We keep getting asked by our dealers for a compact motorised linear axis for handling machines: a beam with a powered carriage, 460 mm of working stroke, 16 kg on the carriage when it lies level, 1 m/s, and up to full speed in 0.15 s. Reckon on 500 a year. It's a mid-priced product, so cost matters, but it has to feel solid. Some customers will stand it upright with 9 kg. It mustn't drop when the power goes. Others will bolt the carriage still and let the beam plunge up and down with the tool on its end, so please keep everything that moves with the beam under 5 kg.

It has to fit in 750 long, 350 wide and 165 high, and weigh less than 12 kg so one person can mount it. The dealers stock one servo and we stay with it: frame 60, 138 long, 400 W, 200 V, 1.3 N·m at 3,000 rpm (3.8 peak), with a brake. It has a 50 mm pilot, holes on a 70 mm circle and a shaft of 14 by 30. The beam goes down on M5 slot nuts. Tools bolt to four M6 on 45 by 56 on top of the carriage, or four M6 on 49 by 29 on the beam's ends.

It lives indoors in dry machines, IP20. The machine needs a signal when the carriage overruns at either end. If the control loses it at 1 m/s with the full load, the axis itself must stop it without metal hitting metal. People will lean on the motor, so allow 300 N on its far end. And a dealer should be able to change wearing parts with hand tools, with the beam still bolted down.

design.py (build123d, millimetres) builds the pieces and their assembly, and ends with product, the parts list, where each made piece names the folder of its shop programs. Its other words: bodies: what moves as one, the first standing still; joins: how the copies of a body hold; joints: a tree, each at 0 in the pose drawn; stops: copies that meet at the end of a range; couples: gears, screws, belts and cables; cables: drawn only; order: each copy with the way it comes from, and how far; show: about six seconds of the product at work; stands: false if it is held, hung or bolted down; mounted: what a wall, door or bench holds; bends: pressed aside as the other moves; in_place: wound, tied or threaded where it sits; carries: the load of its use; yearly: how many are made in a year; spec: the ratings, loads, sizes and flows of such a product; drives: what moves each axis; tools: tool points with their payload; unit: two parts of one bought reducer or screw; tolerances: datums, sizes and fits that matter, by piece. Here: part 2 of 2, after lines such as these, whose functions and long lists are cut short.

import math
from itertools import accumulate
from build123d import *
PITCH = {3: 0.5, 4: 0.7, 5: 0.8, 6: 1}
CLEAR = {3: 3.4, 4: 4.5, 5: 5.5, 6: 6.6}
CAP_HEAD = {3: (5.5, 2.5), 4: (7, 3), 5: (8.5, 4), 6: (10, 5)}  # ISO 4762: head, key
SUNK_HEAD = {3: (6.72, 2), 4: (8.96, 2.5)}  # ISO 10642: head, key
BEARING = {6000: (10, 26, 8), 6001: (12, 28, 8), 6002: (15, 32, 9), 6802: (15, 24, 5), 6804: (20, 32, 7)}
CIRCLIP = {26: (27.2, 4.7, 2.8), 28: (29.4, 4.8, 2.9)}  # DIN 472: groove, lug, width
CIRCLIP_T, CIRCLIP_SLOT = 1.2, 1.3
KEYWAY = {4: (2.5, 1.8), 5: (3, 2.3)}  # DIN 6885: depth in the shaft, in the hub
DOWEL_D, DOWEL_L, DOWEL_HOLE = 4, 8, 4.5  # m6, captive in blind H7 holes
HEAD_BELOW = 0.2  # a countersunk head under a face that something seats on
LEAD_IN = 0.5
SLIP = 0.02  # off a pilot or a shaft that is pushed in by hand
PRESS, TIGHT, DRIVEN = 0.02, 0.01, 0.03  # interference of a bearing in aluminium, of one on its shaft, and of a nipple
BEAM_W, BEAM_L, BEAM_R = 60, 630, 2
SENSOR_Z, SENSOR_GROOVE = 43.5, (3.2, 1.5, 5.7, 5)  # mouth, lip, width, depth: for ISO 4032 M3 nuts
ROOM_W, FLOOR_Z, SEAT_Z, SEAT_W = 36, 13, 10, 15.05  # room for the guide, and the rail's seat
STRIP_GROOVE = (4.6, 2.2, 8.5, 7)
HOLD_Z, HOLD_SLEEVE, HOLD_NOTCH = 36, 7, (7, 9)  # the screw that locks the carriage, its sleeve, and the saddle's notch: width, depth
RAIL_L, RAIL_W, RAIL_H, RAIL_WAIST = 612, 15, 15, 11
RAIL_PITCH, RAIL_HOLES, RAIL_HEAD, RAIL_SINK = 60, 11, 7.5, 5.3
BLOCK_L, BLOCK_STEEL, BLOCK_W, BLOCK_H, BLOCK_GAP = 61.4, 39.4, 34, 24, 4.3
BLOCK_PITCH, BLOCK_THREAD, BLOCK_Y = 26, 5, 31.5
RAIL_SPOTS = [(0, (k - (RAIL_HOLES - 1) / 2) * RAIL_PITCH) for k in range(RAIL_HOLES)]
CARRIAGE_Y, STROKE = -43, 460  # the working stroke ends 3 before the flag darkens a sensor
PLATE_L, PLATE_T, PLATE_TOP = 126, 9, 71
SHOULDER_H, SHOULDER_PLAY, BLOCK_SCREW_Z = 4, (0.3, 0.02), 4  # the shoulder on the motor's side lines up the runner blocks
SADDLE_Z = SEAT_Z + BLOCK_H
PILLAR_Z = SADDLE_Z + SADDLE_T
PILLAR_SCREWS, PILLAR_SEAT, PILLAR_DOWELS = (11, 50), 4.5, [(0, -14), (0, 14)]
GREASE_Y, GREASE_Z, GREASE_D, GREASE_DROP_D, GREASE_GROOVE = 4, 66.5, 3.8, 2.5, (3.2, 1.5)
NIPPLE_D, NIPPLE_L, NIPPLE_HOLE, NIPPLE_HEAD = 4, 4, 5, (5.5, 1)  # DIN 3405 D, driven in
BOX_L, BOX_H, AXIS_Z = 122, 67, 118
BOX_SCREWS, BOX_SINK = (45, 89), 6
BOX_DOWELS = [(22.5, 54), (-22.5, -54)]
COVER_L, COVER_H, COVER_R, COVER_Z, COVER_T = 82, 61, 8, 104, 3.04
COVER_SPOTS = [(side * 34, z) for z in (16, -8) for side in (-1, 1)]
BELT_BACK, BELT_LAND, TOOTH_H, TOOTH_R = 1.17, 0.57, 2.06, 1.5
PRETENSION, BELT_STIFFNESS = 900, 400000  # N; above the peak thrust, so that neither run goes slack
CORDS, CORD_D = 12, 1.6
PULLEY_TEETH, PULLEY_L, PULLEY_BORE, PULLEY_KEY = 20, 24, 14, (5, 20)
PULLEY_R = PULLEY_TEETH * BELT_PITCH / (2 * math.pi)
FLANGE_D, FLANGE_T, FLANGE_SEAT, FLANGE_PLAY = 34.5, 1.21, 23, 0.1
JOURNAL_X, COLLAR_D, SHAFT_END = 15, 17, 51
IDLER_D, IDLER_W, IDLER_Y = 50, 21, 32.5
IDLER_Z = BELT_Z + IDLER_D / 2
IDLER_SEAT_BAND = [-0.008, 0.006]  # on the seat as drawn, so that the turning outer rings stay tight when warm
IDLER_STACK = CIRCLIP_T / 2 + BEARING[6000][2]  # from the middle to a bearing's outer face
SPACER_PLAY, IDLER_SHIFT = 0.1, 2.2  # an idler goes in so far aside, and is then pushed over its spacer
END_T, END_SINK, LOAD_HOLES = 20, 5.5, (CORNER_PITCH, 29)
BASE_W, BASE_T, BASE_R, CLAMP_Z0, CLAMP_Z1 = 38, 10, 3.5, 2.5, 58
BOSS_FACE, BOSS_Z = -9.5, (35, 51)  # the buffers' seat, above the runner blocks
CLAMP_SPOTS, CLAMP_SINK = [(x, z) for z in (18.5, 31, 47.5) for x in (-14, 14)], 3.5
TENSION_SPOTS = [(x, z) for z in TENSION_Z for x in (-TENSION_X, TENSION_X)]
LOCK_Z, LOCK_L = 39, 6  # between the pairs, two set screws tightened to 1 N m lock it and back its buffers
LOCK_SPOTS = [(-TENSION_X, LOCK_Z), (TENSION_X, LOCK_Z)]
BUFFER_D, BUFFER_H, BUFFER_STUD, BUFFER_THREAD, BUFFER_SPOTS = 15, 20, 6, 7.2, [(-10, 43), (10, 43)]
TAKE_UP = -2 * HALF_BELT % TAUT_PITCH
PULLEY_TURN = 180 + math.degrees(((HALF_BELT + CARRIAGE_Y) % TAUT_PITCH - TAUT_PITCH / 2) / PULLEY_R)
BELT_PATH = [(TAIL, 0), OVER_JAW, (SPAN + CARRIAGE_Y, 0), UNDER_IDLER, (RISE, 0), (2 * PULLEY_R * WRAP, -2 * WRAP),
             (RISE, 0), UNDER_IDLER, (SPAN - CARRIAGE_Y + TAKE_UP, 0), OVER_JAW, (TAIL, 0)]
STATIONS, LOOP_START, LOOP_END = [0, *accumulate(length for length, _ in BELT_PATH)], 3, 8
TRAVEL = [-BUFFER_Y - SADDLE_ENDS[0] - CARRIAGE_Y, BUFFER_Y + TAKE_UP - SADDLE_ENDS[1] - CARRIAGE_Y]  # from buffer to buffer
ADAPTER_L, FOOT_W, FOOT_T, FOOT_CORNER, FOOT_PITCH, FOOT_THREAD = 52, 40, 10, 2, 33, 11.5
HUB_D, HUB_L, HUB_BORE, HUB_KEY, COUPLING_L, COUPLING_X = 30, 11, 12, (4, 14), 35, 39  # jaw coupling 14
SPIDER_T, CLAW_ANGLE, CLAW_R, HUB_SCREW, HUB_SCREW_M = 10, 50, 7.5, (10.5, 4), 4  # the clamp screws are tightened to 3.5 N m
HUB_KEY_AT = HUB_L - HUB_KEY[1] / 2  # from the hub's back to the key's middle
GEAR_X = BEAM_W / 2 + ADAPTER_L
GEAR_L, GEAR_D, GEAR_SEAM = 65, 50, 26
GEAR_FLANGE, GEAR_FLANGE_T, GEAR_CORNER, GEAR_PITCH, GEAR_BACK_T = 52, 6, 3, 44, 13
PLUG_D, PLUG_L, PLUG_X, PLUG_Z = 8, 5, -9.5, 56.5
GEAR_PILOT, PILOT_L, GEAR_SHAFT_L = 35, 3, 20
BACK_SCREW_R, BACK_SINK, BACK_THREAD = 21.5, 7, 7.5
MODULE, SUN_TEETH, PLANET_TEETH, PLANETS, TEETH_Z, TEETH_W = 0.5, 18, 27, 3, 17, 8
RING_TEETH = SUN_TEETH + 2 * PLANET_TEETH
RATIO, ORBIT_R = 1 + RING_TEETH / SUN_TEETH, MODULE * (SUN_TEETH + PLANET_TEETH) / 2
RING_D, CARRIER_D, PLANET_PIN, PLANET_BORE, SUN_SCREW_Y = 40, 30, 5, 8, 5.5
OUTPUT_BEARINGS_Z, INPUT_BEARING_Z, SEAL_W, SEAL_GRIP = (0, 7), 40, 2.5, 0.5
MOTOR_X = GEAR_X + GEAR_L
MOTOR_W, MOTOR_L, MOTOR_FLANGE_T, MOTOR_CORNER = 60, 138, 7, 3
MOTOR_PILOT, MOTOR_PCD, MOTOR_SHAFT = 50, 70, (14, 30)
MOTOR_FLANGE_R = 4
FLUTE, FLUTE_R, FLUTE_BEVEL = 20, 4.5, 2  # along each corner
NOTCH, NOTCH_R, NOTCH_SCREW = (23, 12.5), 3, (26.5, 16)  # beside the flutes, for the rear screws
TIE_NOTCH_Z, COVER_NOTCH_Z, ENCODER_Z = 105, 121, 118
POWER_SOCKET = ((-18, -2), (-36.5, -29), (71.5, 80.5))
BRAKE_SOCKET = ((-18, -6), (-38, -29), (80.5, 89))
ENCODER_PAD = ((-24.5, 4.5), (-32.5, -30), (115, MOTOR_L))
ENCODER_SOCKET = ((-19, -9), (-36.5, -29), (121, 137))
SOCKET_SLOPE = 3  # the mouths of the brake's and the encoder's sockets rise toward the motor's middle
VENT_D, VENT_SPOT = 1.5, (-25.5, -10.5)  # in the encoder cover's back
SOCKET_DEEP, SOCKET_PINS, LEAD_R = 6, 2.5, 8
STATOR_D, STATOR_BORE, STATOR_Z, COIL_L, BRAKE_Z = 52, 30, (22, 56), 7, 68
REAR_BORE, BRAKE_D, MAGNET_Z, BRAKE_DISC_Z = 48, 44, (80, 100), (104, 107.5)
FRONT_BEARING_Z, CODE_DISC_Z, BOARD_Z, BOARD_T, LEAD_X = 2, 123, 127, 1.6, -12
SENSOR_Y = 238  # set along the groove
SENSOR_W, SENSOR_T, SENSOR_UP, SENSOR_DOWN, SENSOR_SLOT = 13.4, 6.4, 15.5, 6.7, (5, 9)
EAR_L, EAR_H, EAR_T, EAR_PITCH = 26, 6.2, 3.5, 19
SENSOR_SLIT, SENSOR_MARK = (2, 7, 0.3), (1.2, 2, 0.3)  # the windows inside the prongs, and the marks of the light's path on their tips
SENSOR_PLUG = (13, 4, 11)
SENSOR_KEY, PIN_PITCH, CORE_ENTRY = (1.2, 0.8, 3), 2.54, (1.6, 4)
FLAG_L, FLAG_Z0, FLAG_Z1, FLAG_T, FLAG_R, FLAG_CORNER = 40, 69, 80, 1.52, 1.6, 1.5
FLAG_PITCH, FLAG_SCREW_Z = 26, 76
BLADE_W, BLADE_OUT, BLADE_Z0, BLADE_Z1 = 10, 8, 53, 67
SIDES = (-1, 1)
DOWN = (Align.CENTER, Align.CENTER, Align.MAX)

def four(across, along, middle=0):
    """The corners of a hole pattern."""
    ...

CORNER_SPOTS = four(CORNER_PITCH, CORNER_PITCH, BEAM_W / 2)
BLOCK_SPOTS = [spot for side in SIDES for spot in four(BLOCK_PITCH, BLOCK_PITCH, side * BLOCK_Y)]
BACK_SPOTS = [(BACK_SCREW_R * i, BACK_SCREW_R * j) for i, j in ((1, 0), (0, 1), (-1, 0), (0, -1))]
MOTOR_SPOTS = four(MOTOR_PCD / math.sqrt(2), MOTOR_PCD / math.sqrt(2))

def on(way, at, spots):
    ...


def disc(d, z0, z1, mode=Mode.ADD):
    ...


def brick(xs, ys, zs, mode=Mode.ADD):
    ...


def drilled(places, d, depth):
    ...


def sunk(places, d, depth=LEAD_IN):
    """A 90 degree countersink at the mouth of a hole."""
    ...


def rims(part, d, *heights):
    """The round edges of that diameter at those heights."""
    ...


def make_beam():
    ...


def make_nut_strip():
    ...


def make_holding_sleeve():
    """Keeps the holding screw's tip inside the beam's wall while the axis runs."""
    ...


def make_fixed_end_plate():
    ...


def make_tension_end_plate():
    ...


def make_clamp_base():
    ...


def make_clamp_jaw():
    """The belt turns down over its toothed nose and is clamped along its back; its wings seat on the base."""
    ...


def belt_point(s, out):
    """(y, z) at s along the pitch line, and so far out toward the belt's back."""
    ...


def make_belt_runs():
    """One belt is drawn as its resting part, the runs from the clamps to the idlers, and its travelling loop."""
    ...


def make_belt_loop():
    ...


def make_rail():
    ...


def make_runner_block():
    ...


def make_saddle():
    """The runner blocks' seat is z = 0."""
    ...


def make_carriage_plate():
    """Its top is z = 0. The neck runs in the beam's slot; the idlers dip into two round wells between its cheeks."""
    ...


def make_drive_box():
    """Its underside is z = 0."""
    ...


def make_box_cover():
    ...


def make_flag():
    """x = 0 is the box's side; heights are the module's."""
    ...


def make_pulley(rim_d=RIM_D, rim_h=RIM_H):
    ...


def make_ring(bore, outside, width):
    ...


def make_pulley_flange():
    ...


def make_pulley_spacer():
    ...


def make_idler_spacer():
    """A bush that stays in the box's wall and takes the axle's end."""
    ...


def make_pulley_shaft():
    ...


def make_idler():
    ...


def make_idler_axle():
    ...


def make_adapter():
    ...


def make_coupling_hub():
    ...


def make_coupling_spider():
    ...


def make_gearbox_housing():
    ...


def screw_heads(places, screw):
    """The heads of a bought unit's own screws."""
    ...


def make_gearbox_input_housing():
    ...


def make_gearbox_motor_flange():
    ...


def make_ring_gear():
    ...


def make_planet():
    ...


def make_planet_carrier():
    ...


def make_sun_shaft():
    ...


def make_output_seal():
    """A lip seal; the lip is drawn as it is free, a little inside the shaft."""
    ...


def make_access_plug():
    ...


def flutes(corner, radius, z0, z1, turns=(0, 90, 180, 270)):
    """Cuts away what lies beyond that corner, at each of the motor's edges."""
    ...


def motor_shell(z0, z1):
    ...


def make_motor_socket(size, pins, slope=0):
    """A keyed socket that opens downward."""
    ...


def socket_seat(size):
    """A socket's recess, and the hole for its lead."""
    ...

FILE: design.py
def make_motor_frame():
    seat, width = BEARING[6002][1:]
    with BuildPart() as frame:
        motor_shell(MOTOR_FLANGE_T, BRAKE_Z)
        with BuildSketch():
            RectangleRounded(MOTOR_W, MOTOR_W, MOTOR_FLANGE_R)
        extrude(amount=MOTOR_FLANGE_T)
        disc(MOTOR_PILOT - SLIP, -PILOT_L, 0)
        chamfer(rims(frame, MOTOR_PILOT, -PILOT_L), LEAD_IN)
        disc(BEARING[6002][0] + 1, -PILOT_L, BRAKE_Z, Mode.SUBTRACT)
        disc(seat - 4, FRONT_BEARING_Z - 1, BRAKE_Z, Mode.SUBTRACT)
        disc(seat, FRONT_BEARING_Z, BRAKE_Z, Mode.SUBTRACT)
        disc(STATOR_D, FRONT_BEARING_Z + width, BRAKE_Z, Mode.SUBTRACT)
        drilled(on("+Z", MOTOR_FLANGE_T, MOTOR_SPOTS), CLEAR[5], MOTOR_FLANGE_T)
    return frame.part


def make_motor_brake_housing():
    seat, width = BEARING[6001][1:]
    with BuildPart() as housing:
        motor_shell(BRAKE_Z, ENCODER_Z)
        flutes(NOTCH[::-1], NOTCH_R, TIE_NOTCH_Z, ENCODER_Z)
        screw_heads([turn * Pos(*NOTCH_SCREW[::-1], TIE_NOTCH_Z) for turn in PolarLocations(0, 4)], make_pan_screw(1))
        socket_seat(POWER_SOCKET)
        socket_seat(BRAKE_SOCKET)
        disc(seat, BRAKE_Z, BRAKE_Z + width, Mode.SUBTRACT)
        disc(seat - 4, BRAKE_Z, ENCODER_Z, Mode.SUBTRACT)
        disc(REAR_BORE, MAGNET_Z[0], ENCODER_Z, Mode.SUBTRACT)
        brick((LEAD_X - 2.5, LEAD_X + 2.5), (-STATOR_D / 2, -STATOR_BORE / 2), (BRAKE_Z, BRAKE_Z + width), Mode.SUBTRACT)
    return housing.part


def make_encoder_cover():
    with BuildPart() as cover:
        motor_shell(ENCODER_Z, MOTOR_L)
        flutes(NOTCH, NOTCH_R, ENCODER_Z, MOTOR_L, (90, 180, 270))
        flutes(NOTCH, NOTCH_R, COVER_NOTCH_Z, MOTOR_L, (0,))
        flutes(NOTCH[::-1], NOTCH_R, COVER_NOTCH_Z, MOTOR_L, (0, 90, 270))
        with Locations(*[Rot(0, 0, turn) for turn in (90, 180, 270)]):  # the feet under its screws
            brick((NOTCH[0], MOTOR_W / 2), (NOTCH[1], FLUTE), (ENCODER_Z, ENCODER_Z + 1))
        screw_heads([Rot(0, 0, turn) * Pos(*NOTCH_SCREW, ENCODER_Z + 1) for turn in (90, 180, 270)], make_pan_screw(1))
        brick(*ENCODER_PAD)
        socket_seat(ENCODER_SOCKET)
        drilled(on("+Z", MOTOR_L, [VENT_SPOT]), VENT_D, 1)
        disc(REAR_BORE, ENCODER_Z, MOTOR_L - 2, Mode.SUBTRACT)
        with PolarLocations(BRAKE_D / 2 - 3, 3, 30):  # posts for the board
            disc(5, BOARD_Z + BOARD_T, MOTOR_L - 2)
    return cover.part


def make_motor_stator():
    z0, z1 = STATOR_Z
    with BuildPart() as stator:
        disc(STATOR_D - 4, z0 - COIL_L, z1 + COIL_L)
        disc(STATOR_BORE + 4, z0 - COIL_L, z1 + COIL_L, Mode.SUBTRACT)
        fillet(stator.edges().filter_by(GeomType.CIRCLE), 2)
        with Locations((0, 0, z0)):
            add(make_ring(STATOR_BORE, STATOR_D, z1 - z0))
        with PolarLocations(STATOR_BORE / 2, 12):  # the slots' mouths
            brick((-1, 2), (-1, 1), STATOR_Z, Mode.SUBTRACT)
    return stator.part


def make_motor_rotor():
    with BuildPart() as rotor:
        disc(MOTOR_SHAFT[0] - SLIP, -MOTOR_SHAFT[1], -PILOT_L)
        chamfer(rims(rotor, MOTOR_SHAFT[0], -MOTOR_SHAFT[1]), LEAD_IN)
        disc(BEARING[6002][0], -PILOT_L, BRAKE_Z)
        disc(BEARING[6002][0] + 3, FRONT_BEARING_Z + BEARING[6002][2], STATOR_Z[0])
        disc(STATOR_BORE - 1, *STATOR_Z)
        with PolarLocations(STATOR_BORE / 2, 10):  # the gaps between the magnets
            brick((-3, 0), (-0.5, 0.5), STATOR_Z, Mode.SUBTRACT)
        disc(BEARING[6001][0], BRAKE_Z, CODE_DISC_Z + 1)
    return rotor.part


def make_motor_brake():
    """Magnet, armature and end plate on three sleeves."""
    with BuildPart() as brake:
        disc(BRAKE_D, *MAGNET_Z)
        disc(BRAKE_D, MAGNET_Z[1] + 0.2, BRAKE_DISC_Z[0] - 0.1)
        disc(BRAKE_D, BRAKE_DISC_Z[1] + 0.1, BRAKE_DISC_Z[1] + 3)
        with PolarLocations(BRAKE_D / 2 - 2, 3):
            disc(3, MAGNET_Z[1], BRAKE_DISC_Z[1] + 3)
        disc(COLLAR_D, MAGNET_Z[0], ENCODER_Z, Mode.SUBTRACT)
    return brake.part


def make_encoder_board():
    with BuildPart() as board:
        disc(BRAKE_D, 0, BOARD_T)
        brick((-5, 5), (-5, 5), (BOARD_T, BOARD_T + 1.5))  # processor
        brick((8, 13), (-10, -6), (BOARD_T, BOARD_T + 1.5))  # line driver
        brick((-4, 4), (10, 16), (-2, 0))  # optical reader
    return board.part


# ---------------------------------------------------------------- sensors and standard parts

def make_sensor():
    """x = 0 is the beam's side, z = 0 the groove's middle."""
    gap, deep = SENSOR_SLOT
    with BuildPart() as sensor:
        brick((0, SENSOR_W), (-SENSOR_T / 2, SENSOR_T / 2), (-SENSOR_DOWN, SENSOR_UP))
        brick(((SENSOR_W - gap) / 2, (SENSOR_W + gap) / 2), (-SENSOR_T, SENSOR_T), (SENSOR_UP - deep, SENSOR_UP), Mode.SUBTRACT)
        chamfer(sensor.edges().group_by(Axis.Z)[-1] + sensor.edges().filter_by(Axis.Z).group_by(Axis.X)[-1], LEAD_IN)
        width, height, depth = SENSOR_SLIT
        with Locations((SENSOR_W / 2, 0, SENSOR_UP - deep / 2)):
            Box(gap + 2 * depth, width, height, mode=Mode.SUBTRACT)
        with Locations(*[(SENSOR_W / 2 + side * (SENSOR_W + gap) / 4, 0, SENSOR_UP) for side in SIDES]):
            Box(*SENSOR_MARK, align=DOWN, mode=Mode.SUBTRACT)
        with BuildSketch(Plane.YZ):
            RectangleRounded(EAR_L, EAR_H, 1.5)
            with GridLocations(EAR_PITCH, 0, 2, 1):
                SlotOverall(4.4, 3.2, mode=Mode.SUBTRACT)
        extrude(amount=EAR_T)
        sensor_pins(Mode.ADD)
    return sensor.part


def sensor_pins(mode):
    with Locations((SENSOR_W / 2, 0, -SENSOR_DOWN)):
        with GridLocations(PIN_PITCH, 0, 4, 1):
            Cylinder(0.4, 6, align=DOWN, mode=mode)
        with Locations((1.5 * PIN_PITCH, (SENSOR_PLUG[1] - SENSOR_KEY[1]) / 2)):  # the key, which lets the plug on one way only
            Box(*SENSOR_KEY, align=DOWN, mode=mode)


def make_sensor_plug():
    with BuildPart() as plug:
        with Locations((SENSOR_W / 2, 0, -SENSOR_DOWN)):
            Box(*SENSOR_PLUG, align=DOWN)
        fillet(plug.edges().filter_by(Axis.Y).group_by(Axis.Z)[0], 1)
        sensor_pins(Mode.SUBTRACT)
        entries = [(SENSOR_W / 2 + (k - 1.5) * PIN_PITCH, 0) for k in range(4)]  # for the cores of the machine's lead
        drilled(on("-Z", -SENSOR_DOWN - SENSOR_PLUG[2], entries), *CORE_ENTRY)
    return plug.part


def make_buffer():
    with BuildPart() as buffer:
        disc(BUFFER_D, 0, BUFFER_H)
        fillet(buffer.edges().group_by(Axis.Z)[-1], 1)
        disc(4, -BUFFER_STUD, 0)
    return buffer.part


def make_grease_nipple():
    with BuildPart() as nipple:
        disc(NIPPLE_D + DRIVEN, -NIPPLE_L, 0)
        disc(NIPPLE_HEAD[0], 0, NIPPLE_HEAD[1])
        disc(1.5, -NIPPLE_L, NIPPLE_HEAD[1], Mode.SUBTRACT)
        sunk([Pos(0, 0, NIPPLE_HEAD[1])], 1.5, 1)
    return nipple.part


def hexagon_socket(key, top, depth):
    with BuildSketch(Plane.XY.offset(top)) as socket:
        RegularPolygon(key / 2, 6, major_radius=False)
    extrude(socket.sketch, -depth, mode=Mode.SUBTRACT)


def make_cap_screw(m, length):
    head, key = CAP_HEAD[m]
    with BuildPart() as screw:
        disc(m, -length, 0)
        disc(head, 0, m)
        chamfer(rims(screw, m, -length) + rims(screw, head, m), m / 10)
        hexagon_socket(key, m, 0.55 * m)
    return screw.part


def make_sunk_screw(m, length):
    head, key = SUNK_HEAD[m]
    with BuildPart() as screw:
        disc(m, -length, 0)
        Cone(m / 2, head / 2, (head - m) / 2, align=DOWN)
        chamfer(rims(screw, m, -length), m / 10)
        hexagon_socket(key, 0, 0.44 * m)
    return screw.part


def make_set_screw(m, length):
    with BuildPart() as screw:
        disc(m, -length, 0)
        chamfer(rims(screw, m, -length), m / 10)
        hexagon_socket(m / 2, 0, 0.6 * m)
    return screw.part


def make_pan_screw(length):
    """ISO 7045 M3."""
    with BuildPart() as screw:
        disc(3, -length, 0)
        disc(5.6, 0, 2.4)
        fillet(rims(screw, 5.6, 2.4), 1.3)
        chamfer(rims(screw, 3, -length), 0.3)
        with PolarLocations(0, 2, angular_range=180):
            brick((-1.4, 1.4), (-0.3, 0.3), (1, 2.4), Mode.SUBTRACT)
    return screw.part


def make_nut():
    """ISO 4032 M3."""
    with BuildPart() as nut:
        with BuildSketch():
            RegularPolygon(5.5 / 2, 6, major_radius=False)
            Circle(3 / 2, mode=Mode.SUBTRACT)
        extrude(amount=2.4)
    return nut.part


def make_dowel():
    with BuildPart() as dowel:
        disc(DOWEL_D, 0, DOWEL_L)
        chamfer(rims(dowel, DOWEL_D, 0, DOWEL_L), DOWEL_D / 10)
    return dowel.part


def make_key(width, length):
    with BuildPart() as key:
        with BuildSketch():
            SlotOverall(length, width)
        extrude(amount=width)
    return key.part


def race(kind):
    bore, outside, _ = BEARING[kind]
    return bore + 0.32 * (outside - bore)


def make_inner_ring(kind):
    return make_ring(BEARING[kind][0], race(kind), BEARING[kind][2])


def make_outer_ring(kind):
    return make_ring(race(kind) + 0.1, *BEARING[kind][1:])


def make_circlip(bore):
    groove, lug, width = CIRCLIP[bore]
    gap, hole = 5.4, 2
    with BuildPart() as ring:
        with BuildSketch():
            Circle(groove / 2)
            with Locations((0, -0.2 * width)):
                Circle(groove / 2 - 0.8 * width, mode=Mode.SUBTRACT)
            across = gap / 2 + hole
            with Locations(*[(side * across, -math.sqrt((groove / 2 - lug + hole) ** 2 - across ** 2)) for side in SIDES]):
                Circle(hole + 0.1)
                Circle(hole / 2, mode=Mode.SUBTRACT)
            Rectangle(gap, groove, align=(Align.CENTER, Align.MAX), mode=Mode.SUBTRACT)
        extrude(amount=CIRCLIP_T)
    return ring.part


if __name__ == "__main__":
    carriage = Pos(0, CARRIAGE_Y, 0)
    ends = [Rot(0, 0, 180) * Pos(0, BEAM_L / 2, 0), Pos(0, BEAM_L / 2, 0)]
    clamps = [ends[0], ends[1] * Pos(0, TAKE_UP, 0)]
    drive = carriage * on("+X", 0, [(0, AXIS_Z)])[0]
    pulley = drive * Rot(0, 0, PULLEY_TURN)
    idlers = [carriage * place for place in on("+X", 0, [(side * IDLER_Y, IDLER_Z) for side in SIDES])]
    cover = carriage * on("-X", -BEAM_W / 2, [(0, COVER_Z)])[0]
    adapter, gearbox, motor = (drive * Pos(0, 0, x) for x in (BEAM_W / 2, GEAR_X, MOTOR_X))
    both_ways = [Rot(180, 0, 0), Rot(0, 0, 0)]
    hubs = [pulley * Pos(0, 0, COUPLING_X), pulley * Pos(0, 0, COUPLING_X + COUPLING_L) * Rot(0, 0, 90) * Rot(180, 0, 0)]
    carrier_turn = PULLEY_TURN + 90
    carrier = gearbox * Rot(0, 0, carrier_turn)
    planets = [carrier * spot * Pos(0, 0, TEETH_Z) * Rot(0, 0, -carrier_turn * RING_TEETH / PLANET_TEETH)
               for spot in PolarLocations(ORBIT_R, PLANETS)]
    sun = gearbox * Rot(0, 0, math.remainder(carrier_turn * RATIO, 360 / SUN_TEETH))
    pulley_bearings = [drive * way * Pos(0, 0, JOURNAL_X) for way in both_ways]
    idler_bearings = [idler * way * Pos(0, 0, CIRCLIP_T / 2) for idler in idlers for way in both_ways]
    output_bearings = [gearbox * Pos(0, 0, z) for z in OUTPUT_BEARINGS_Z]
    sensors = [Pos(BEAM_W / 2, side * SENSOR_Y, SENSOR_Z) for side in SIDES]
    ears = [(side * EAR_PITCH / 2, 0) for side in SIDES]

    def keyed(d, key, z):
        return Pos(d / 2 - KEYWAY[key[0]][0], 0, z) * Rot(0, 90, 0)

    def copies(piece, frames, places=(Pos(),)):
        return [frame * place * piece for frame in frames for place in places]

    assembly = Compound(children=[
        Pos(0, 0, 0) * make_beam(),  # Beam-1
        Pos(0, 0, SEAT_Z - STRIP_GROOVE[1]) * make_nut_strip(),  # Nut strip-1
        Pos(0, 0, SEAT_Z) * make_rail(),  # Rail-1
        *copies(make_cap_screw(4, 16), on("+Z", SEAT_Z + RAIL_H - RAIL_SINK, RAIL_SPOTS)),  # Rail screw
        ends[0] * make_fixed_end_plate(),  # Fixed end plate-1
        ends[1] * make_tension_end_plate(),  # Tension end plate-1
        *copies(make_cap_screw(5, 25), ends, on("+Y", END_T - END_SINK, CORNER_SPOTS)),  # End screw
        Pos(0, 0, 0) * make_belt_runs(),  # Belt runs-1
        Pos(0, 0, 0) * make_belt_loop(),  # Belt loop-1
        *copies(make_clamp_base(), clamps),  # Clamp base
        *copies(make_clamp_jaw(), clamps),  # Clamp jaw
        *copies(make_cap_screw(3, 12), clamps, on("+Y", BASE_T - CLAMP_SINK, CLAMP_SPOTS)),  # Clamp screw
        *copies(make_sunk_screw(4, 16), ends[1:], on("+Y", END_T - HEAD_BELOW, TENSION_SPOTS)),  # Tension screw
        *copies(make_set_screw(5, LOCK_L), clamps[1:], on("+Y", BASE_T + LOCK_L, LOCK_SPOTS)),  # Lock screw
        *copies(make_buffer(), clamps, on("-Y", BOSS_FACE, BUFFER_SPOTS)),  # Buffer
        *copies(make_sensor(), sensors),  # Limit sensor
        *copies(make_sensor_plug(), sensors),  # Sensor plug
        *copies(make_pan_screw(8), sensors, on("+X", EAR_T, ears)),  # Sensor screw
        *copies(make_nut(), sensors, on("-X", -SENSOR_GROOVE[1], ears)),  # Sensor nut
        on("+X", BEAM_W / 2, [(0, HOLD_Z)])[0] * make_holding_sleeve(),  # Holding sleeve-1
        on("+X", BEAM_W / 2 + HOLD_SLEEVE, [(0, HOLD_Z)])[0] * make_cap_screw(6, 16),  # Holding screw-1
        *copies(make_runner_block(), [carriage], [Pos(0, side * BLOCK_Y, SEAT_Z) for side in SIDES]),  # Runner block
        carriage * Pos(0, 0, SADDLE_Z) * make_saddle(),  # Saddle-1
        *copies(make_cap_screw(4, 8), [carriage], on("+Z", SADDLE_Z + BLOCK_SCREW_Z, BLOCK_SPOTS)),  # Block screw
        *copies(make_cap_screw(5, 12), [carriage], on("+Z", PILLAR_Z + PILLAR_SEAT, four(*PILLAR_SCREWS))),  # Saddle screw
        *copies(make_dowel(), [carriage], on("+Z", PILLAR_Z - DOWEL_L / 2, PILLAR_DOWELS) + on("+Z", PLATE_TOP - DOWEL_L / 2, BOX_DOWELS)),  # Dowel
        carriage * Pos(0, 0, PLATE_TOP) * make_carriage_plate(),  # Carriage plate-1
        carriage * on("-X", -BEAM_W / 2, [(0, GREASE_Z)])[0] * make_grease_nipple(),  # Grease nipple-1
        carriage * Pos(0, 0, PLATE_TOP) * make_drive_box(),  # Drive box-1
        *copies(make_cap_screw(6, 70), [carriage], on("+Z", PLATE_TOP + BOX_H - BOX_SINK, four(*BOX_SCREWS))),  # Box screw
        cover * make_box_cover(),  # Box cover-1
        *copies(make_sunk_screw(3, 10), [cover], on("+Z", COVER_T, COVER_SPOTS)),  # Cover screw
        carriage * Pos(BEAM_W / 2, 0, 0) * make_flag(),  # Flag-1
        *copies(make_pan_screw(6), [carriage], on("+X", BEAM_W / 2 + FLAG_T, [(side * FLAG_PITCH / 2, FLAG_SCREW_Z) for side in SIDES])),  # Flag screw
        pulley * make_pulley(),  # Pulley-1
        *copies(make_pulley_flange(), [pulley], [way * Pos(0, 0, PULLEY_L / 2 - FLANGE_T) for way in both_ways]),  # Pulley flange
        pulley * make_pulley_shaft(),  # Pulley shaft-1
        pulley * keyed(PULLEY_BORE, PULLEY_KEY, 0) * make_key(*PULLEY_KEY),  # Pulley key-1
        pulley * Pos(0, 0, -JOURNAL_X) * make_pulley_spacer(),  # Pulley spacer-1
        *copies(make_inner_ring(6001), pulley_bearings),  # Pulley bearing inner
        *copies(make_outer_ring(6001), pulley_bearings),  # Pulley bearing outer
        *copies(make_circlip(28), pulley_bearings, [Pos(0, 0, BEARING[6001][2])]),  # Pulley circlip
        *copies(make_idler(), idlers),  # Idler
        *copies(make_idler_axle(), idlers),  # Idler axle
        *copies(make_idler_spacer(), idlers, [Pos(0, 0, IDLER_STACK)]),  # Idler spacer
        *copies(make_inner_ring(6000), idler_bearings),  # Idler bearing inner
        *copies(make_outer_ring(6000), idler_bearings),  # Idler bearing outer
        *copies(make_circlip(26), idlers, [Pos(0, 0, -CIRCLIP_T / 2)]),  # Idler circlip
        *copies(make_coupling_hub(), hubs),  # Coupling hub
        *copies(make_key(*HUB_KEY), hubs, [keyed(HUB_BORE, HUB_KEY, HUB_KEY_AT)]),  # Hub key
        *copies(make_cap_screw(HUB_SCREW_M, 12), hubs, on("+Y", HUB_SCREW[1], [(HUB_SCREW[0], HUB_L / 2)])),  # Hub screw
        hubs[0] * Pos(0, 0, (COUPLING_L - SPIDER_T) / 2) * make_coupling_spider(),  # Coupling spider-1
        adapter * make_adapter(),  # Adapter-1
        *copies(make_cap_screw(4, 20), [adapter], on("+Z", FOOT_T, four(FOOT_PITCH, FOOT_PITCH))),  # Adapter screw
        *copies(make_cap_screw(4, 16), [gearbox], on("+Z", GEAR_FLANGE_T, four(GEAR_PITCH, GEAR_PITCH))),  # Gearbox screw
        gearbox * make_gearbox_housing(),  # Gearbox housing-1
        gearbox * make_gearbox_input_housing(),  # Gearbox input housing-1
        gearbox * make_gearbox_motor_flange(),  # Gearbox motor flange-1
        *copies(make_cap_screw(3, 12), [gearbox], on("+Z", GEAR_L - BACK_SINK, BACK_SPOTS)),  # Motor flange screw
        gearbox * make_ring_gear(),  # Ring gear-1
        carrier * make_planet_carrier(),  # Planet carrier-1
        *copies(make_planet(), planets),  # Planet
        *copies(make_ring(PLANET_PIN, PLANET_BORE, TEETH_W), planets),  # Planet needle bearing
        sun * make_sun_shaft(),  # Sun shaft-1
        sun * on("+Y", SUN_SCREW_Y, [(-PLUG_X, PLUG_Z)])[0] * make_cap_screw(4, 12),  # Sun clamp screw-1
        gearbox * on("+Y", MOTOR_W / 2, [(-PLUG_X, PLUG_Z)])[0] * make_access_plug(),  # Access plug-1
        gearbox * Pos(0, 0, -PILOT_L) * make_output_seal(),  # Output seal-1
        *copies(make_inner_ring(6802), output_bearings),  # Output bearing inner
        *copies(make_outer_ring(6802), output_bearings),  # Output bearing outer
        gearbox * Pos(0, 0, INPUT_BEARING_Z) * make_inner_ring(6804),  # Input bearing inner-1
        gearbox * Pos(0, 0, INPUT_BEARING_Z) * make_outer_ring(6804),  # Input bearing outer-1
        motor * make_motor_frame(),  # Motor frame-1
        motor * make_motor_brake_housing(),  # Motor brake housing-1
        motor * make_encoder_cover(),  # Encoder cover-1
        motor * make_motor_stator(),  # Motor stator-1
        motor * make_motor_rotor(),  # Motor rotor-1
        motor * Pos(0, 0, FRONT_BEARING_Z) * make_inner_ring(6002),  # Front bearing inner-1
        motor * Pos(0, 0, FRONT_BEARING_Z) * make_outer_ring(6002),  # Front bearing outer-1
        motor * Pos(0, 0, BRAKE_Z) * make_inner_ring(6001),  # Rear bearing inner-1
        motor * Pos(0, 0, BRAKE_Z) * make_outer_ring(6001),  # Rear bearing outer-1
        motor * make_motor_brake(),  # Motor brake-1
        motor * Pos(0, 0, BRAKE_DISC_Z[0]) * make_ring(BEARING[6001][0], BRAKE_D - 8, BRAKE_DISC_Z[1] - BRAKE_DISC_Z[0]),  # Brake disc-1
        motor * Pos(0, 0, CODE_DISC_Z) * make_ring(BEARING[6001][0], BRAKE_D - 10, 1),  # Encoder disc-1
        motor * Pos(0, 0, BOARD_Z) * make_encoder_board(),  # Encoder board-1
        motor * make_motor_socket(POWER_SOCKET, (4, 1)),  # Power socket-1
        motor * make_motor_socket(BRAKE_SOCKET, (2, 1), SOCKET_SLOPE),  # Brake socket-1
        motor * make_motor_socket(ENCODER_SOCKET, (3, 3), SOCKET_SLOPE),  # Encoder socket-1
        *copies(make_cap_screw(5, 16), [motor], on("+Z", MOTOR_FLANGE_T, MOTOR_SPOTS)),  # Motor screw
    ])


def each(name, count, first=1):
    return [f"{name}-{k}" for k in range(first, first + count)]


def made(name, material, finish, **more):
    return {name: {"folder": name.lower().replace(" ", "_"), "material": material, "finish": finish, **more}}


def bought(what, material, finish, grams, **more):
    return {"bought": what, "material": material, "finish": finish, "grams": grams, **more}


def threads(m, spots, z0, z1, male=False):
    return [{"male": male, "d": m, "pitch": PITCH[m], "from": [x, y, z0], "to": [x, y, z1]} for x, y in spots]


def collar_thread(m, x, z):
    return [{"male": False, "d": m, "pitch": PITCH[m], "from": [x, -0.5, z], "to": [x, -9, z]}]


def put(names, way, travel):
    return {"put": [names] if isinstance(names, str) else names, "from": way, "travel": travel}


def group(name, first, *steps):
    return {"group": name, "steps": [{"put": [first] if isinstance(first, str) else first}, *steps]}


def radial(angle):
    """The way out from the pulley's axis, so many degrees on from its key."""
    return [0, math.cos(math.radians(PULLEY_TURN + angle)), math.sin(math.radians(PULLEY_TURN + angle))]


def hinge(name, carrier, y=0, z=AXIS_Z):
    return {"name": name, "type": "hinge", "on": carrier, "moves": name, "at": [0, CARRIAGE_Y + y, z], "axis": RIGHT}


def belt_cord(x):
    """One of the belt's cords, unbroken from clamp to clamp."""
    through = []
    for k, (length, turn) in enumerate([*BELT_PATH, (0, 0)]):
        steps = max(math.ceil(abs(turn)), 1)
        for s in (STATIONS[k] + length * step / steps for step in range(steps)):
            (y, z), (y1, z1) = (belt_point(s, (BELT_BACK - BELT_LAND) / 2 + out) for out in (0, 1))
            through.append(["carriage" if LOOP_START <= k <= LOOP_END else "frame", [x, y, z], [0, z1 - z, y - y1]])
    return {"d": CORD_D, "finish": "black rubber", "through": through}


def motor_lead(*way):
    """Points (height, length along the motor, direction) in the plane of the sockets."""
    return {"d": 2, "finish": "black rubber",
            "through": [["carriage", [MOTOR_X + z, CARRIAGE_Y + LEAD_X, AXIS_Z + y], heading] for y, z, heading in way]}


ABOVE, BELOW, LEFT, RIGHT, NEAR, FAR = [0, 0, 1], [0, 0, -1], [-1, 0, 0], [1, 0, 0], [0, -1, 0], [0, 1, 0]
ALUMINIUM, BLACK, SILVER, DARK_STEEL = "aluminium 6061-T6", "black anodised", "natural anodised aluminium", "blackened steel"
MOTOR = "AC servo motor, frame 60, 200 V 400 W, 1.3 N m, 3000 rpm, with 24 V brake and 18 bit encoder"
GEARBOX = "planetary gearbox 5:1, flange 52, shaft 12, for a motor shaft of 14"
MOTOR_KIT = "motor mounting flange of the gearbox, for frame 60"
BELT = "timing belt HTD 5M, 20 wide, open, 880 long, polyurethane with steel cords"
MOTOR_TORQUE, EFFICIENCY = 1300, 0.9  # N mm
PEAK_THRUST = 880  # N, what the belt's twelve teeth in mesh bear: the drive limits the motor's 3.8 N m to 3.1
SHORT_RUN_SHARE = 0.83  # of the thrust, at the ends of the stroke: the short run is the stiffer one
BUFFER_FORCE = 3900  # N, on a pair, when the loaded carriage runs into it at full speed
GEARBOX_PARTS = {"carriage": ["Gearbox housing-1", "Gearbox input housing-1", "Ring gear-1", "Output seal-1",
                              *each("Output bearing outer", 2), "Input bearing outer-1"],
                 "pulley": ["Planet carrier-1", *each("Output bearing inner", 2)],
                 "rotor": ["Sun shaft-1", "Sun clamp screw-1", "Input bearing inner-1"],
                 "planets": [*each("Planet", PLANETS), *each("Planet needle bearing", PLANETS)]}
MOTOR_PARTS = {"carriage": ["Motor frame-1", "Motor brake housing-1", "Encoder cover-1", "Motor stator-1", "Motor brake-1",
                            "Encoder board-1", "Front bearing outer-1", "Rear bearing outer-1",
                            "Power socket-1", "Brake socket-1", "Encoder socket-1"],
               "rotor": ["Motor rotor-1", "Front bearing inner-1", "Rear bearing inner-1", "Brake disc-1", "Encoder disc-1"]}
PLANET_WAYS = [radial(90 + k * 360 / PLANETS) for k in range(PLANETS)]

product = {
    "name": "Omega-drive belt axis 60, stroke 460",
    "yearly": 500,
    "pieces": {
        **made("Beam", "aluminium 6063-T6", SILVER),
        **made("Nut strip", "steel C45", DARK_STEEL),
        **made("Fixed end plate", ALUMINIUM, BLACK),
        **made("Tension end plate", ALUMINIUM, BLACK),
        **made("Clamp base", ALUMINIUM, BLACK),
        **made("Clamp jaw", ALUMINIUM, BLACK),
        **made("Saddle", "steel C45", DARK_STEEL),
        **made("Carriage plate", "aluminium 7075-T6", SILVER),
        **made("Drive box", ALUMINIUM, BLACK),
        **made("Box cover", "aluminium 5052-H32", BLACK),
        **made("Adapter", ALUMINIUM, BLACK),
        **made("Flag", "stainless steel 304", "stainless steel"),
        **made("Pulley", ALUMINIUM, "aluminium", set=True),
        **made("Pulley flange", "galvanised steel DX51D", "zinc steel"),
        **made("Pulley shaft", "steel C45", "steel"),
        **made("Pulley spacer", "free-cutting steel 11SMnPb30", "steel"),
        **made("Idler", ALUMINIUM, SILVER),
        **made("Idler axle", "steel C45", "steel"),
        **made("Idler spacer", "free-cutting steel 11SMnPb30", "steel"),
        **made("Holding sleeve", "free-cutting steel 11SMnPb30", "steel"),
        "Rail": bought("ball guide rail 15, 612 long, ends chamfered", "bearing steel", "ground steel", 885),
        "Runner block": bought("ball runner block 15, low, 11.4 kN", "bearing steel", "ground steel", 140,
                               threads=threads(4, four(BLOCK_PITCH, BLOCK_PITCH), BLOCK_H, BLOCK_H - BLOCK_THREAD)),
        # There is one belt, unbroken from clamp to clamp; it is listed as its resting runs and its travelling loop
        "Belt runs": bought(BELT, "TPU", "black rubber", 55, flexible=True),
        "Belt loop": bought(BELT, "TPU", "black rubber", 17, flexible=True),
        "Buffer": bought("polyurethane stop buffer 15 x 20, stud M4 x 6, 90 Shore A, 8 J in 8 mm", "TPU", "black rubber", 6,
                         threads=threads(4, [(0, 0)], 0, -BUFFER_STUD, True)),
        "Grease nipple": bought("grease nipple DIN 3405 D, drive-in 4", "steel", "zinc steel", 0.5),
        "Limit sensor": bought("slotted optical sensor, T shape, 5 mm slot, NPN, 24 V 35 mA", "PBT", "black plastic", 3),
        "Sensor plug": bought("keyed plug for slotted sensor, 4 poles, 2.54 mm", "PBT", "black plastic", 1),
        "Coupling hub": bought("jaw coupling 14, clamping hub for M4, bore 12 with keyway", "aluminium", "aluminium", 19,
                               threads=collar_thread(HUB_SCREW_M, -HUB_SCREW[0], HUB_L / 2)),
        "Coupling spider": bought("jaw coupling 14, spider 98 Shore A, 12.5 N m", "TPU", "red plastic", 4),
        "Gearbox housing": bought(GEARBOX, "steel", "black paint", 290),
        "Gearbox input housing": bought(GEARBOX, "aluminium", "black paint", 80,
                                        threads=threads(3, BACK_SPOTS, GEAR_L - GEAR_BACK_T, GEAR_L - GEAR_BACK_T - BACK_THREAD)),
        "Gearbox motor flange": bought(MOTOR_KIT, "aluminium", "black paint", 80, threads=threads(5, MOTOR_SPOTS, GEAR_L, GEAR_L - GEAR_BACK_T)),
        "Ring gear": bought(GEARBOX, "hardened steel", "steel", 20),
        "Planet carrier": bought(GEARBOX, "hardened steel", "steel", 85),
        "Planet": bought(GEARBOX, "hardened steel", "steel", 6),
        "Planet needle bearing": bought(GEARBOX, "bearing steel", "ground steel", 1.5),
        "Sun shaft": bought(GEARBOX, "hardened steel", "steel", 70, threads=collar_thread(4, PLUG_X, PLUG_Z)),
        "Sun clamp screw": bought(GEARBOX, "steel", DARK_STEEL, 2, threads=threads(4, [(0, 0)], 0, -12, True)),
        "Access plug": bought(MOTOR_KIT, "steel", "black paint", 2),
        "Output seal": bought(GEARBOX, "rubber NBR", "black rubber", 2),
        "Output bearing inner": bought(GEARBOX, "bearing steel", "ground steel", 3),
        "Output bearing outer": bought(GEARBOX, "bearing steel", "ground steel", 5),
        "Input bearing inner": bought(GEARBOX, "bearing steel", "ground steel", 7),
        "Input bearing outer": bought(GEARBOX, "bearing steel", "ground steel", 11),
        "Motor frame": bought(MOTOR, "aluminium", "black paint", 270),
        "Motor brake housing": bought(MOTOR, "aluminium", "black paint", 220),
        "Encoder cover": bought(MOTOR, "aluminium", "black paint", 65),
        "Motor stator": bought(MOTOR, "electrical steel and copper", "copper", 600),
        "Motor rotor": bought(MOTOR, "steel and magnets", "steel", 340),
        "Motor brake": bought(MOTOR, "steel", "zinc steel", 290),
        "Brake disc": bought(MOTOR, "friction lining", "brown plastic", 15),
        "Encoder disc": bought(MOTOR, "glass", "chrome", 3),
        "Encoder board": bought(MOTOR, "FR4", "green plastic", 8),
        **{f"{name} socket": bought(MOTOR, "PBT", "black plastic", 2) for name in ("Power", "Brake", "Encoder")},
        "Front bearing inner": bought(MOTOR, "bearing steel", "ground steel", 10),
        "Front bearing outer": bought(MOTOR, "bearing steel", "ground steel", 20),
        "Rear bearing inner": bought(MOTOR, "bearing steel", "ground steel", 7),
        "Rear bearing outer": bought(MOTOR, "bearing steel", "ground steel", 15),
        **{f"Pulley bearing {ring}": {"bought": "BEARING 6001"} for ring in ("inner", "outer")},
        # The idlers' bearings are 6000 C3: their tight seats take up the extra radial clearance
        **{f"Idler bearing {ring}": {"bought": "BEARING 6000", "clearance": "C3"} for ring in ("inner", "outer")},
        "Pulley circlip": bought("bore circlip DIN 472 28 x 1.2, groove 29.4 x 1.3", "spring steel", DARK_STEEL, 1.8, flexible=True),
        "Idler circlip": bought("bore circlip DIN 472 26 x 1.2, groove 27.2 x 1.3", "spring steel", DARK_STEEL, 1.6, flexible=True),
        "Pulley key": bought("parallel key DIN6885 A 5 x 5 x 20, steel C45", "steel C45", "bright steel", 3.7),

        "Hub key": bought("parallel key DIN6885 A 4 x 4 x 14, steel C45", "steel C45", "bright steel", 1.65),
        "Dowel": {"bought": "ISO2338 4x8"},
        "Sensor nut": {"bought": "ISO4032 M3"},
        "Flag screw": {"bought": "ISO7045 M3x6", "finish": "stainless steel"},
        # All screws but those of the hubs, the sensors and the tensioner, and the holding screw of class 12.9, go in with medium threadlocker
        **{f"{name} screw": {"bought": size, "finish": DARK_STEEL} for name, size in {
            "Rail": "ISO4762 M4x16", "End": "ISO4762 M5x25", "Clamp": "ISO4762 M3x12", "Tension": "ISO10642 M4x16", "Lock": "ISO4026 M5x6",
            "Block": "ISO4762 M4x8", "Saddle": "ISO4762 M5x12", "Box": "ISO4762 M6x70", "Cover": "ISO10642 M3x10",
            "Hub": "ISO4762 M4x12", "Adapter": "ISO4762 M4x20", "Gearbox": "ISO4762 M4x16", "Motor": "ISO4762 M5x16",
            "Motor flange": "ISO4762 M3x12", "Sensor": "ISO7045 M3x8", "Holding": "ISO4762 M6x16"}.items()},
    },
    "bodies": {
        "frame": ["Beam-1"],
        "carriage": ["Carriage plate-1", "Saddle-1", "Belt loop-1", *each("Runner block", 2), *each("Block screw", 8), *each("Saddle screw", 4),
                     *each("Dowel", 4), "Grease nipple-1", "Drive box-1", *each("Box screw", 4), "Box cover-1",
                     *each("Cover screw", 4), "Flag-1", *each("Flag screw", 2), *each("Pulley bearing outer", 2),
                     *each("Pulley circlip", 2), *each("Idler axle", 2), *each("Idler spacer", 2),
                     *each("Idler bearing inner", 4), "Adapter-1", *each("Adapter screw", 4), *each("Gearbox screw", 4),
                     "Gearbox motor flange-1", "Access plug-1", *each("Motor flange screw", 4), *each("Motor screw", 4),
                     *GEARBOX_PARTS["carriage"], *MOTOR_PARTS["carriage"]],
        "pulley": ["Pulley-1", *each("Pulley flange", 2), "Pulley shaft-1", "Pulley key-1", "Pulley spacer-1",
                   *each("Pulley bearing inner", 2), *each("Coupling hub", 2), *each("Hub key", 2), *each("Hub screw", 2),
                   "Coupling spider-1", *GEARBOX_PARTS["pulley"]],
        "rotor": [*MOTOR_PARTS["rotor"], *GEARBOX_PARTS["rotor"]],
        **{f"idler {k}": [f"Idler-{k}", f"Idler circlip-{k}", *each("Idler bearing outer", 2, 2 * k - 1)] for k in (1, 2)},
        **{f"planet {k}": [f"Planet-{k}", f"Planet needle bearing-{k}"] for k in (1, 2, 3)},
    },
    "joins": [
        *[["Pulley-1", flange, "stake"] for flange in each("Pulley flange", 2)],
        ["Pulley-1", "Pulley shaft-1", "press"],
        *[[ring, "Pulley shaft-1", "press"] for ring in each("Pulley bearing inner", 2)],
        *[[ring, f"Idler-{k}", "press"] for k in (1, 2) for ring in each("Idler bearing outer", 2, 2 * k - 1)],
        ["Grease nipple-1", "Carriage plate-1", "press"],
        ["Coupling hub-1", "Pulley shaft-1", "clamp"], ["Coupling hub-2", "Planet carrier-1", "clamp"],
        ["Sun shaft-1", "Motor rotor-1", "clamp"],
        *[[f"Sensor plug-{k}", f"Limit sensor-{k}", "press"] for k in (1, 2)],  # held by its spring contacts
    ],
    "joints": [
        {"name": "travel", "type": "slide", "on": "frame", "moves": "carriage", "at": [0, CARRIAGE_Y, SADDLE_Z], "axis": FAR,
         "range": TRAVEL},
        hinge("pulley", "carriage"), hinge("rotor", "carriage"),
        *[hinge(f"idler {k}", "carriage", side * IDLER_Y, IDLER_Z) for k, side in enumerate(SIDES, 1)],
        *[hinge(f"planet {k}", "pulley", ORBIT_R * y, AXIS_Z + ORBIT_R * z) for k, (_, y, z) in enumerate(PLANET_WAYS, 1)],
    ],
    "stops": [{"joint": "travel", "at": end, "between": ["Saddle-1", f"Buffer-{2 * k}"]} for k, end in enumerate(TRAVEL, 1)],
    # The motor turns sun, planets, carrier and pulley, which hauls the carriage along the belt; the couples count back from the travel
    "couples": [
        {"follows": "pulley", "drive": "travel", "ratio": math.degrees(1 / PULLEY_R), "between": ["Pulley-1", "Belt loop-1"]},
        *[{"follows": f"idler {k}", "drive": "travel", "ratio": -math.degrees(2 / IDLER_D), "between": [f"Idler-{k}", "Belt runs-1"],
           "friction": True} for k in (1, 2)],
        {"follows": "rotor", "drive": "pulley", "ratio": RATIO, "between": ["Sun shaft-1", "Planet carrier-1"], "unit": True},
        *[{"follows": f"planet {k}", "drive": "pulley", "ratio": -RING_TEETH / PLANET_TEETH,
           "between": [f"Planet-{k}", "Planet carrier-1"], "unit": True} for k in (1, 2, 3)],
    ],
    "bends": [["Belt runs-1", "Idler-1"], ["Belt runs-1", "Idler-2"], ["Belt loop-1", "Pulley-1"]],
    "drives": [{"joint": "travel", "by": ["Motor stator-1", "Motor rotor-1"], "rated": round(MOTOR_TORQUE * RATIO * EFFICIENCY / PULLEY_R),
                "peak": PEAK_THRUST, "speed": 1000, "brake": True}],
    # The payload is that of a level beam. Upright, the brake's 408 N holds the carriage and 9 kg nearly three times over.
    "tools": [{"on": "Drive box-1", "at": [0, CARRIAGE_Y, PLATE_TOP + BOX_H], "payload_kg": 16}],
    # The servo drive (10 A breaker, overload trip for the motor), its 24 V supply (1 A fuse) and the stop circuit stand in the machine's cabinet.
    # The machine's cables and their drag chain are no part of the module: they plug into the motor's three sockets and the two sensors.
    # 200 V 3-phase, 2.7 A rated, 8.1 A peak, from the drive: power socket, power lead (U, V, W), stator; its fourth pin earths the frame.
    # 24 V 0.33 A, from the drive's brake relay: brake socket, brake lead (2 cores), brake coil.
    # 5 V 0.2 A, from the drive: encoder socket, encoder lead (supply, data pair, battery), encoder board.
    # 24 V 70 mA, from the cabinet: a lead of 3 cores into each limit sensor's keyed plug; their outputs go to the overtravel inputs.
    # The stop button opens the drive's two safe-torque-off channels and the brake relay.
    # Each lead is drawn as one cable, whatever its number of cores
    "cables": [
        motor_lead((POWER_SOCKET[1][1], sum(POWER_SOCKET[2]) / 2, ABOVE), (-STATOR_D / 2, sum(POWER_SOCKET[2]) / 2, ABOVE),
                   (LEAD_R - STATOR_D / 2, BRAKE_Z, LEFT), (LEAD_R - STATOR_D / 2, STATOR_Z[1] + COIL_L, LEFT)),
        motor_lead((BRAKE_SOCKET[1][1], sum(BRAKE_SOCKET[2]) / 2, ABOVE), (-math.sqrt(BRAKE_D ** 2 / 4 - LEAD_X ** 2), sum(BRAKE_SOCKET[2]) / 2, ABOVE)),
        motor_lead((ENCODER_SOCKET[1][1], BOARD_Z + BOARD_T + 1, ABOVE), (LEAD_X, BOARD_Z + BOARD_T + 1, ABOVE)),
        *[belt_cord((k - (CORDS - 1) / 2) * CORD_D) for k in range(CORDS)],
    ],
    "order": [
        {"put": ["Beam-1"]},
        put("Nut strip-1", NEAR, BEAM_L), put(each("Sensor nut", 2), NEAR, 100), put(each("Sensor nut", 2, 3), FAR, 100),
        put("Rail-1", ABOVE, 55), put(each("Rail screw", RAIL_HOLES), ABOVE, 60),
        # The blocks are screwed tight against the saddle's shoulder on the motor's side, and so run onto the rail in line
        group("slide", "Saddle-1", put(each("Runner block", 2), BELOW, 10), put(each("Block screw", 8), ABOVE, 25), put(each("Dowel", 2), ABOVE, 15)),
        put("@slide", NEAR, 350),
        group("table", "Carriage plate-1", put("Grease nipple-1", LEFT, 10), put(each("Dowel", 2, 3), ABOVE, 10)),
        put("@table", ABOVE, 25), put(each("Saddle screw", 4), ABOVE, 50),
        # The belt is laid round the pulley in the open, and both are lifted into the box
        group("pulley", "Pulley-1", put("Pulley flange-1", LEFT, 10), put("Pulley flange-2", RIGHT, 10),
              {"put": ["Belt runs-1", "Belt loop-1"], "in_place": "wound"}),
        group("shaft", "Pulley shaft-1", put("Pulley key-1", radial(0), 10)),
        *[group(f"idler {k}", f"Idler-{k}", put(f"Idler circlip-{k}", RIGHT, 20),
                put([f"Idler bearing {ring}-{2 * k - 1}" for ring in ("inner", "outer")], LEFT, 20),
                put([f"Idler bearing {ring}-{2 * k}" for ring in ("inner", "outer")], RIGHT, 20)) for k in (1, 2)],
        group("hub", "Coupling hub-1", put("Hub screw-1", radial(90), 25)),
        group("gearbox", sum(GEARBOX_PARTS.values(), []), put("Hub key-2", radial(90), 10), put("Coupling hub-2", LEFT, 20),
              put("Hub screw-2", radial(0), 25)),
        # The shaft is pressed home to its collar while a tube backs the pulley through the empty bearing seat on the cover's side
        group("drive head", "Drive box-1", put("@pulley", BELOW, 70), put("@shaft", RIGHT, 60), put("Pulley spacer-1", LEFT, 25),
              *[step for k, way in ((1, LEFT), (2, RIGHT)) for step in (
                  put([f"Pulley bearing {ring}-{k}" for ring in ("inner", "outer")], way, 35), put(f"Pulley circlip-{k}", way, 30))],
              put(each("Idler spacer", 2), LEFT, 60),
              *[step for k in (1, 2) for step in ({"put": [f"@idler {k}"], "path": [[-IDLER_SHIFT, 0, 0], [0, 0, -45]]}, put(f"Idler axle-{k}", LEFT, 60))],
              put("Box cover-1", LEFT, 10), put(each("Cover screw", 4), LEFT, 15),
              put("Hub key-1", radial(0), 10), put("Adapter-1", RIGHT, 30), put(each("Adapter screw", 4), RIGHT, 70),
              put("@hub", RIGHT, 50),  # its screw is tightened through the hole under the adapter
              put("Coupling spider-1", RIGHT, 40), put("@gearbox", RIGHT, 45), put(each("Gearbox screw", 4), RIGHT, 20),
              put(["Gearbox motor flange-1", "Access plug-1"], RIGHT, 20), put(each("Motor flange screw", 4), RIGHT, 25)),
        # Before the head is set down, the belt's ends are passed through the open wells and under the carriage plate's noses
        put("@drive head", ABOVE, 60), put(each("Box screw", 4), ABOVE, 80),
        *[group(f"jaw {k}", f"Clamp jaw-{k}", put(each("Buffer", 2, 2 * k - 1), way, 10)) for k, way in ((1, FAR), (2, NEAR))],
        *[step for k, way in ((1, NEAR), (2, FAR)) for step in (
            put(f"@jaw {k}", way, 40), put(f"Clamp base-{k}", way, 20), put(each("Clamp screw", 6, 6 * k - 5), way, 20))],
        put("Fixed end plate-1", NEAR, 20), put(each("End screw", 4), NEAR, 35),
        put("Tension end plate-1", FAR, 20), put(each("End screw", 4, 5), FAR, 35), put(each("Tension screw", len(TENSION_SPOTS)), FAR, 25),
        put(each("Lock screw", len(LOCK_SPOTS)), FAR, 15),
        put(sum(MOTOR_PARTS.values(), []), RIGHT, 40), put(each("Motor screw", 4), RIGHT, 20),  # its shaft is clamped through the plug's hole
        put("Flag-1", RIGHT, 15), put(each("Flag screw", 2), RIGHT, 15),
        put(each("Limit sensor", 2), RIGHT, 15), put(each("Sensor screw", 4), RIGHT, 20), put(each("Sensor plug", 2), BELOW, 10),
        put("Holding sleeve-1", RIGHT, 15), put("Holding screw-1", RIGHT, 25),
    ],
    "show": [{"move": {"travel": STROKE / 2 - CARRIAGE_Y}, "seconds": 1.8}, {"move": {"travel": -STROKE / 2 - CARRIAGE_Y}, "seconds": 2.6},
             {"move": {"travel": 0}, "seconds": 1.6}],
    "tolerances": {"Idler": {"features": [{"at": [0, 0, side * IDLER_STACK / 2], "size": IDLER_SEAT_BAND} for side in SIDES]},
                   "Pulley": {"features": [{"at": [0, 0, 0], "d": PULLEY_BORE, "size": "H6"}]}},
    "carries": [{"on": ["Drive box-1"], "newtons": 160}],
    "stands": False,
    "mounted": ["Beam-1"],
    "spec": {"size": [318, 670, 148], "grams": 10250, "volts": 200, "watts": 400, "ip": 20, "loads": [
        {"on": "Encoder cover-1", "newtons": 300, "way": BELOW, "at": [MOTOR_X + MOTOR_L, CARRIAGE_Y, AXIS_Z]},  # a hand leans on the motor
        {"on": "Flag-1", "newtons": 30, "way": LEFT, "at": [BEAM_W / 2 + BLADE_OUT, CARRIAGE_Y, BLADE_Z0]},  # a finger, under the adapter
        *[{"on": f"Clamp jaw-{k}", "newtons": newtons, "way": way} for k, inward, outward in ((1, FAR, NEAR), (2, NEAR, FAR))
          for newtons, way in ((round(PRETENSION + SHORT_RUN_SHARE * PEAK_THRUST), inward), (BUFFER_FORCE, outward))]]},
}
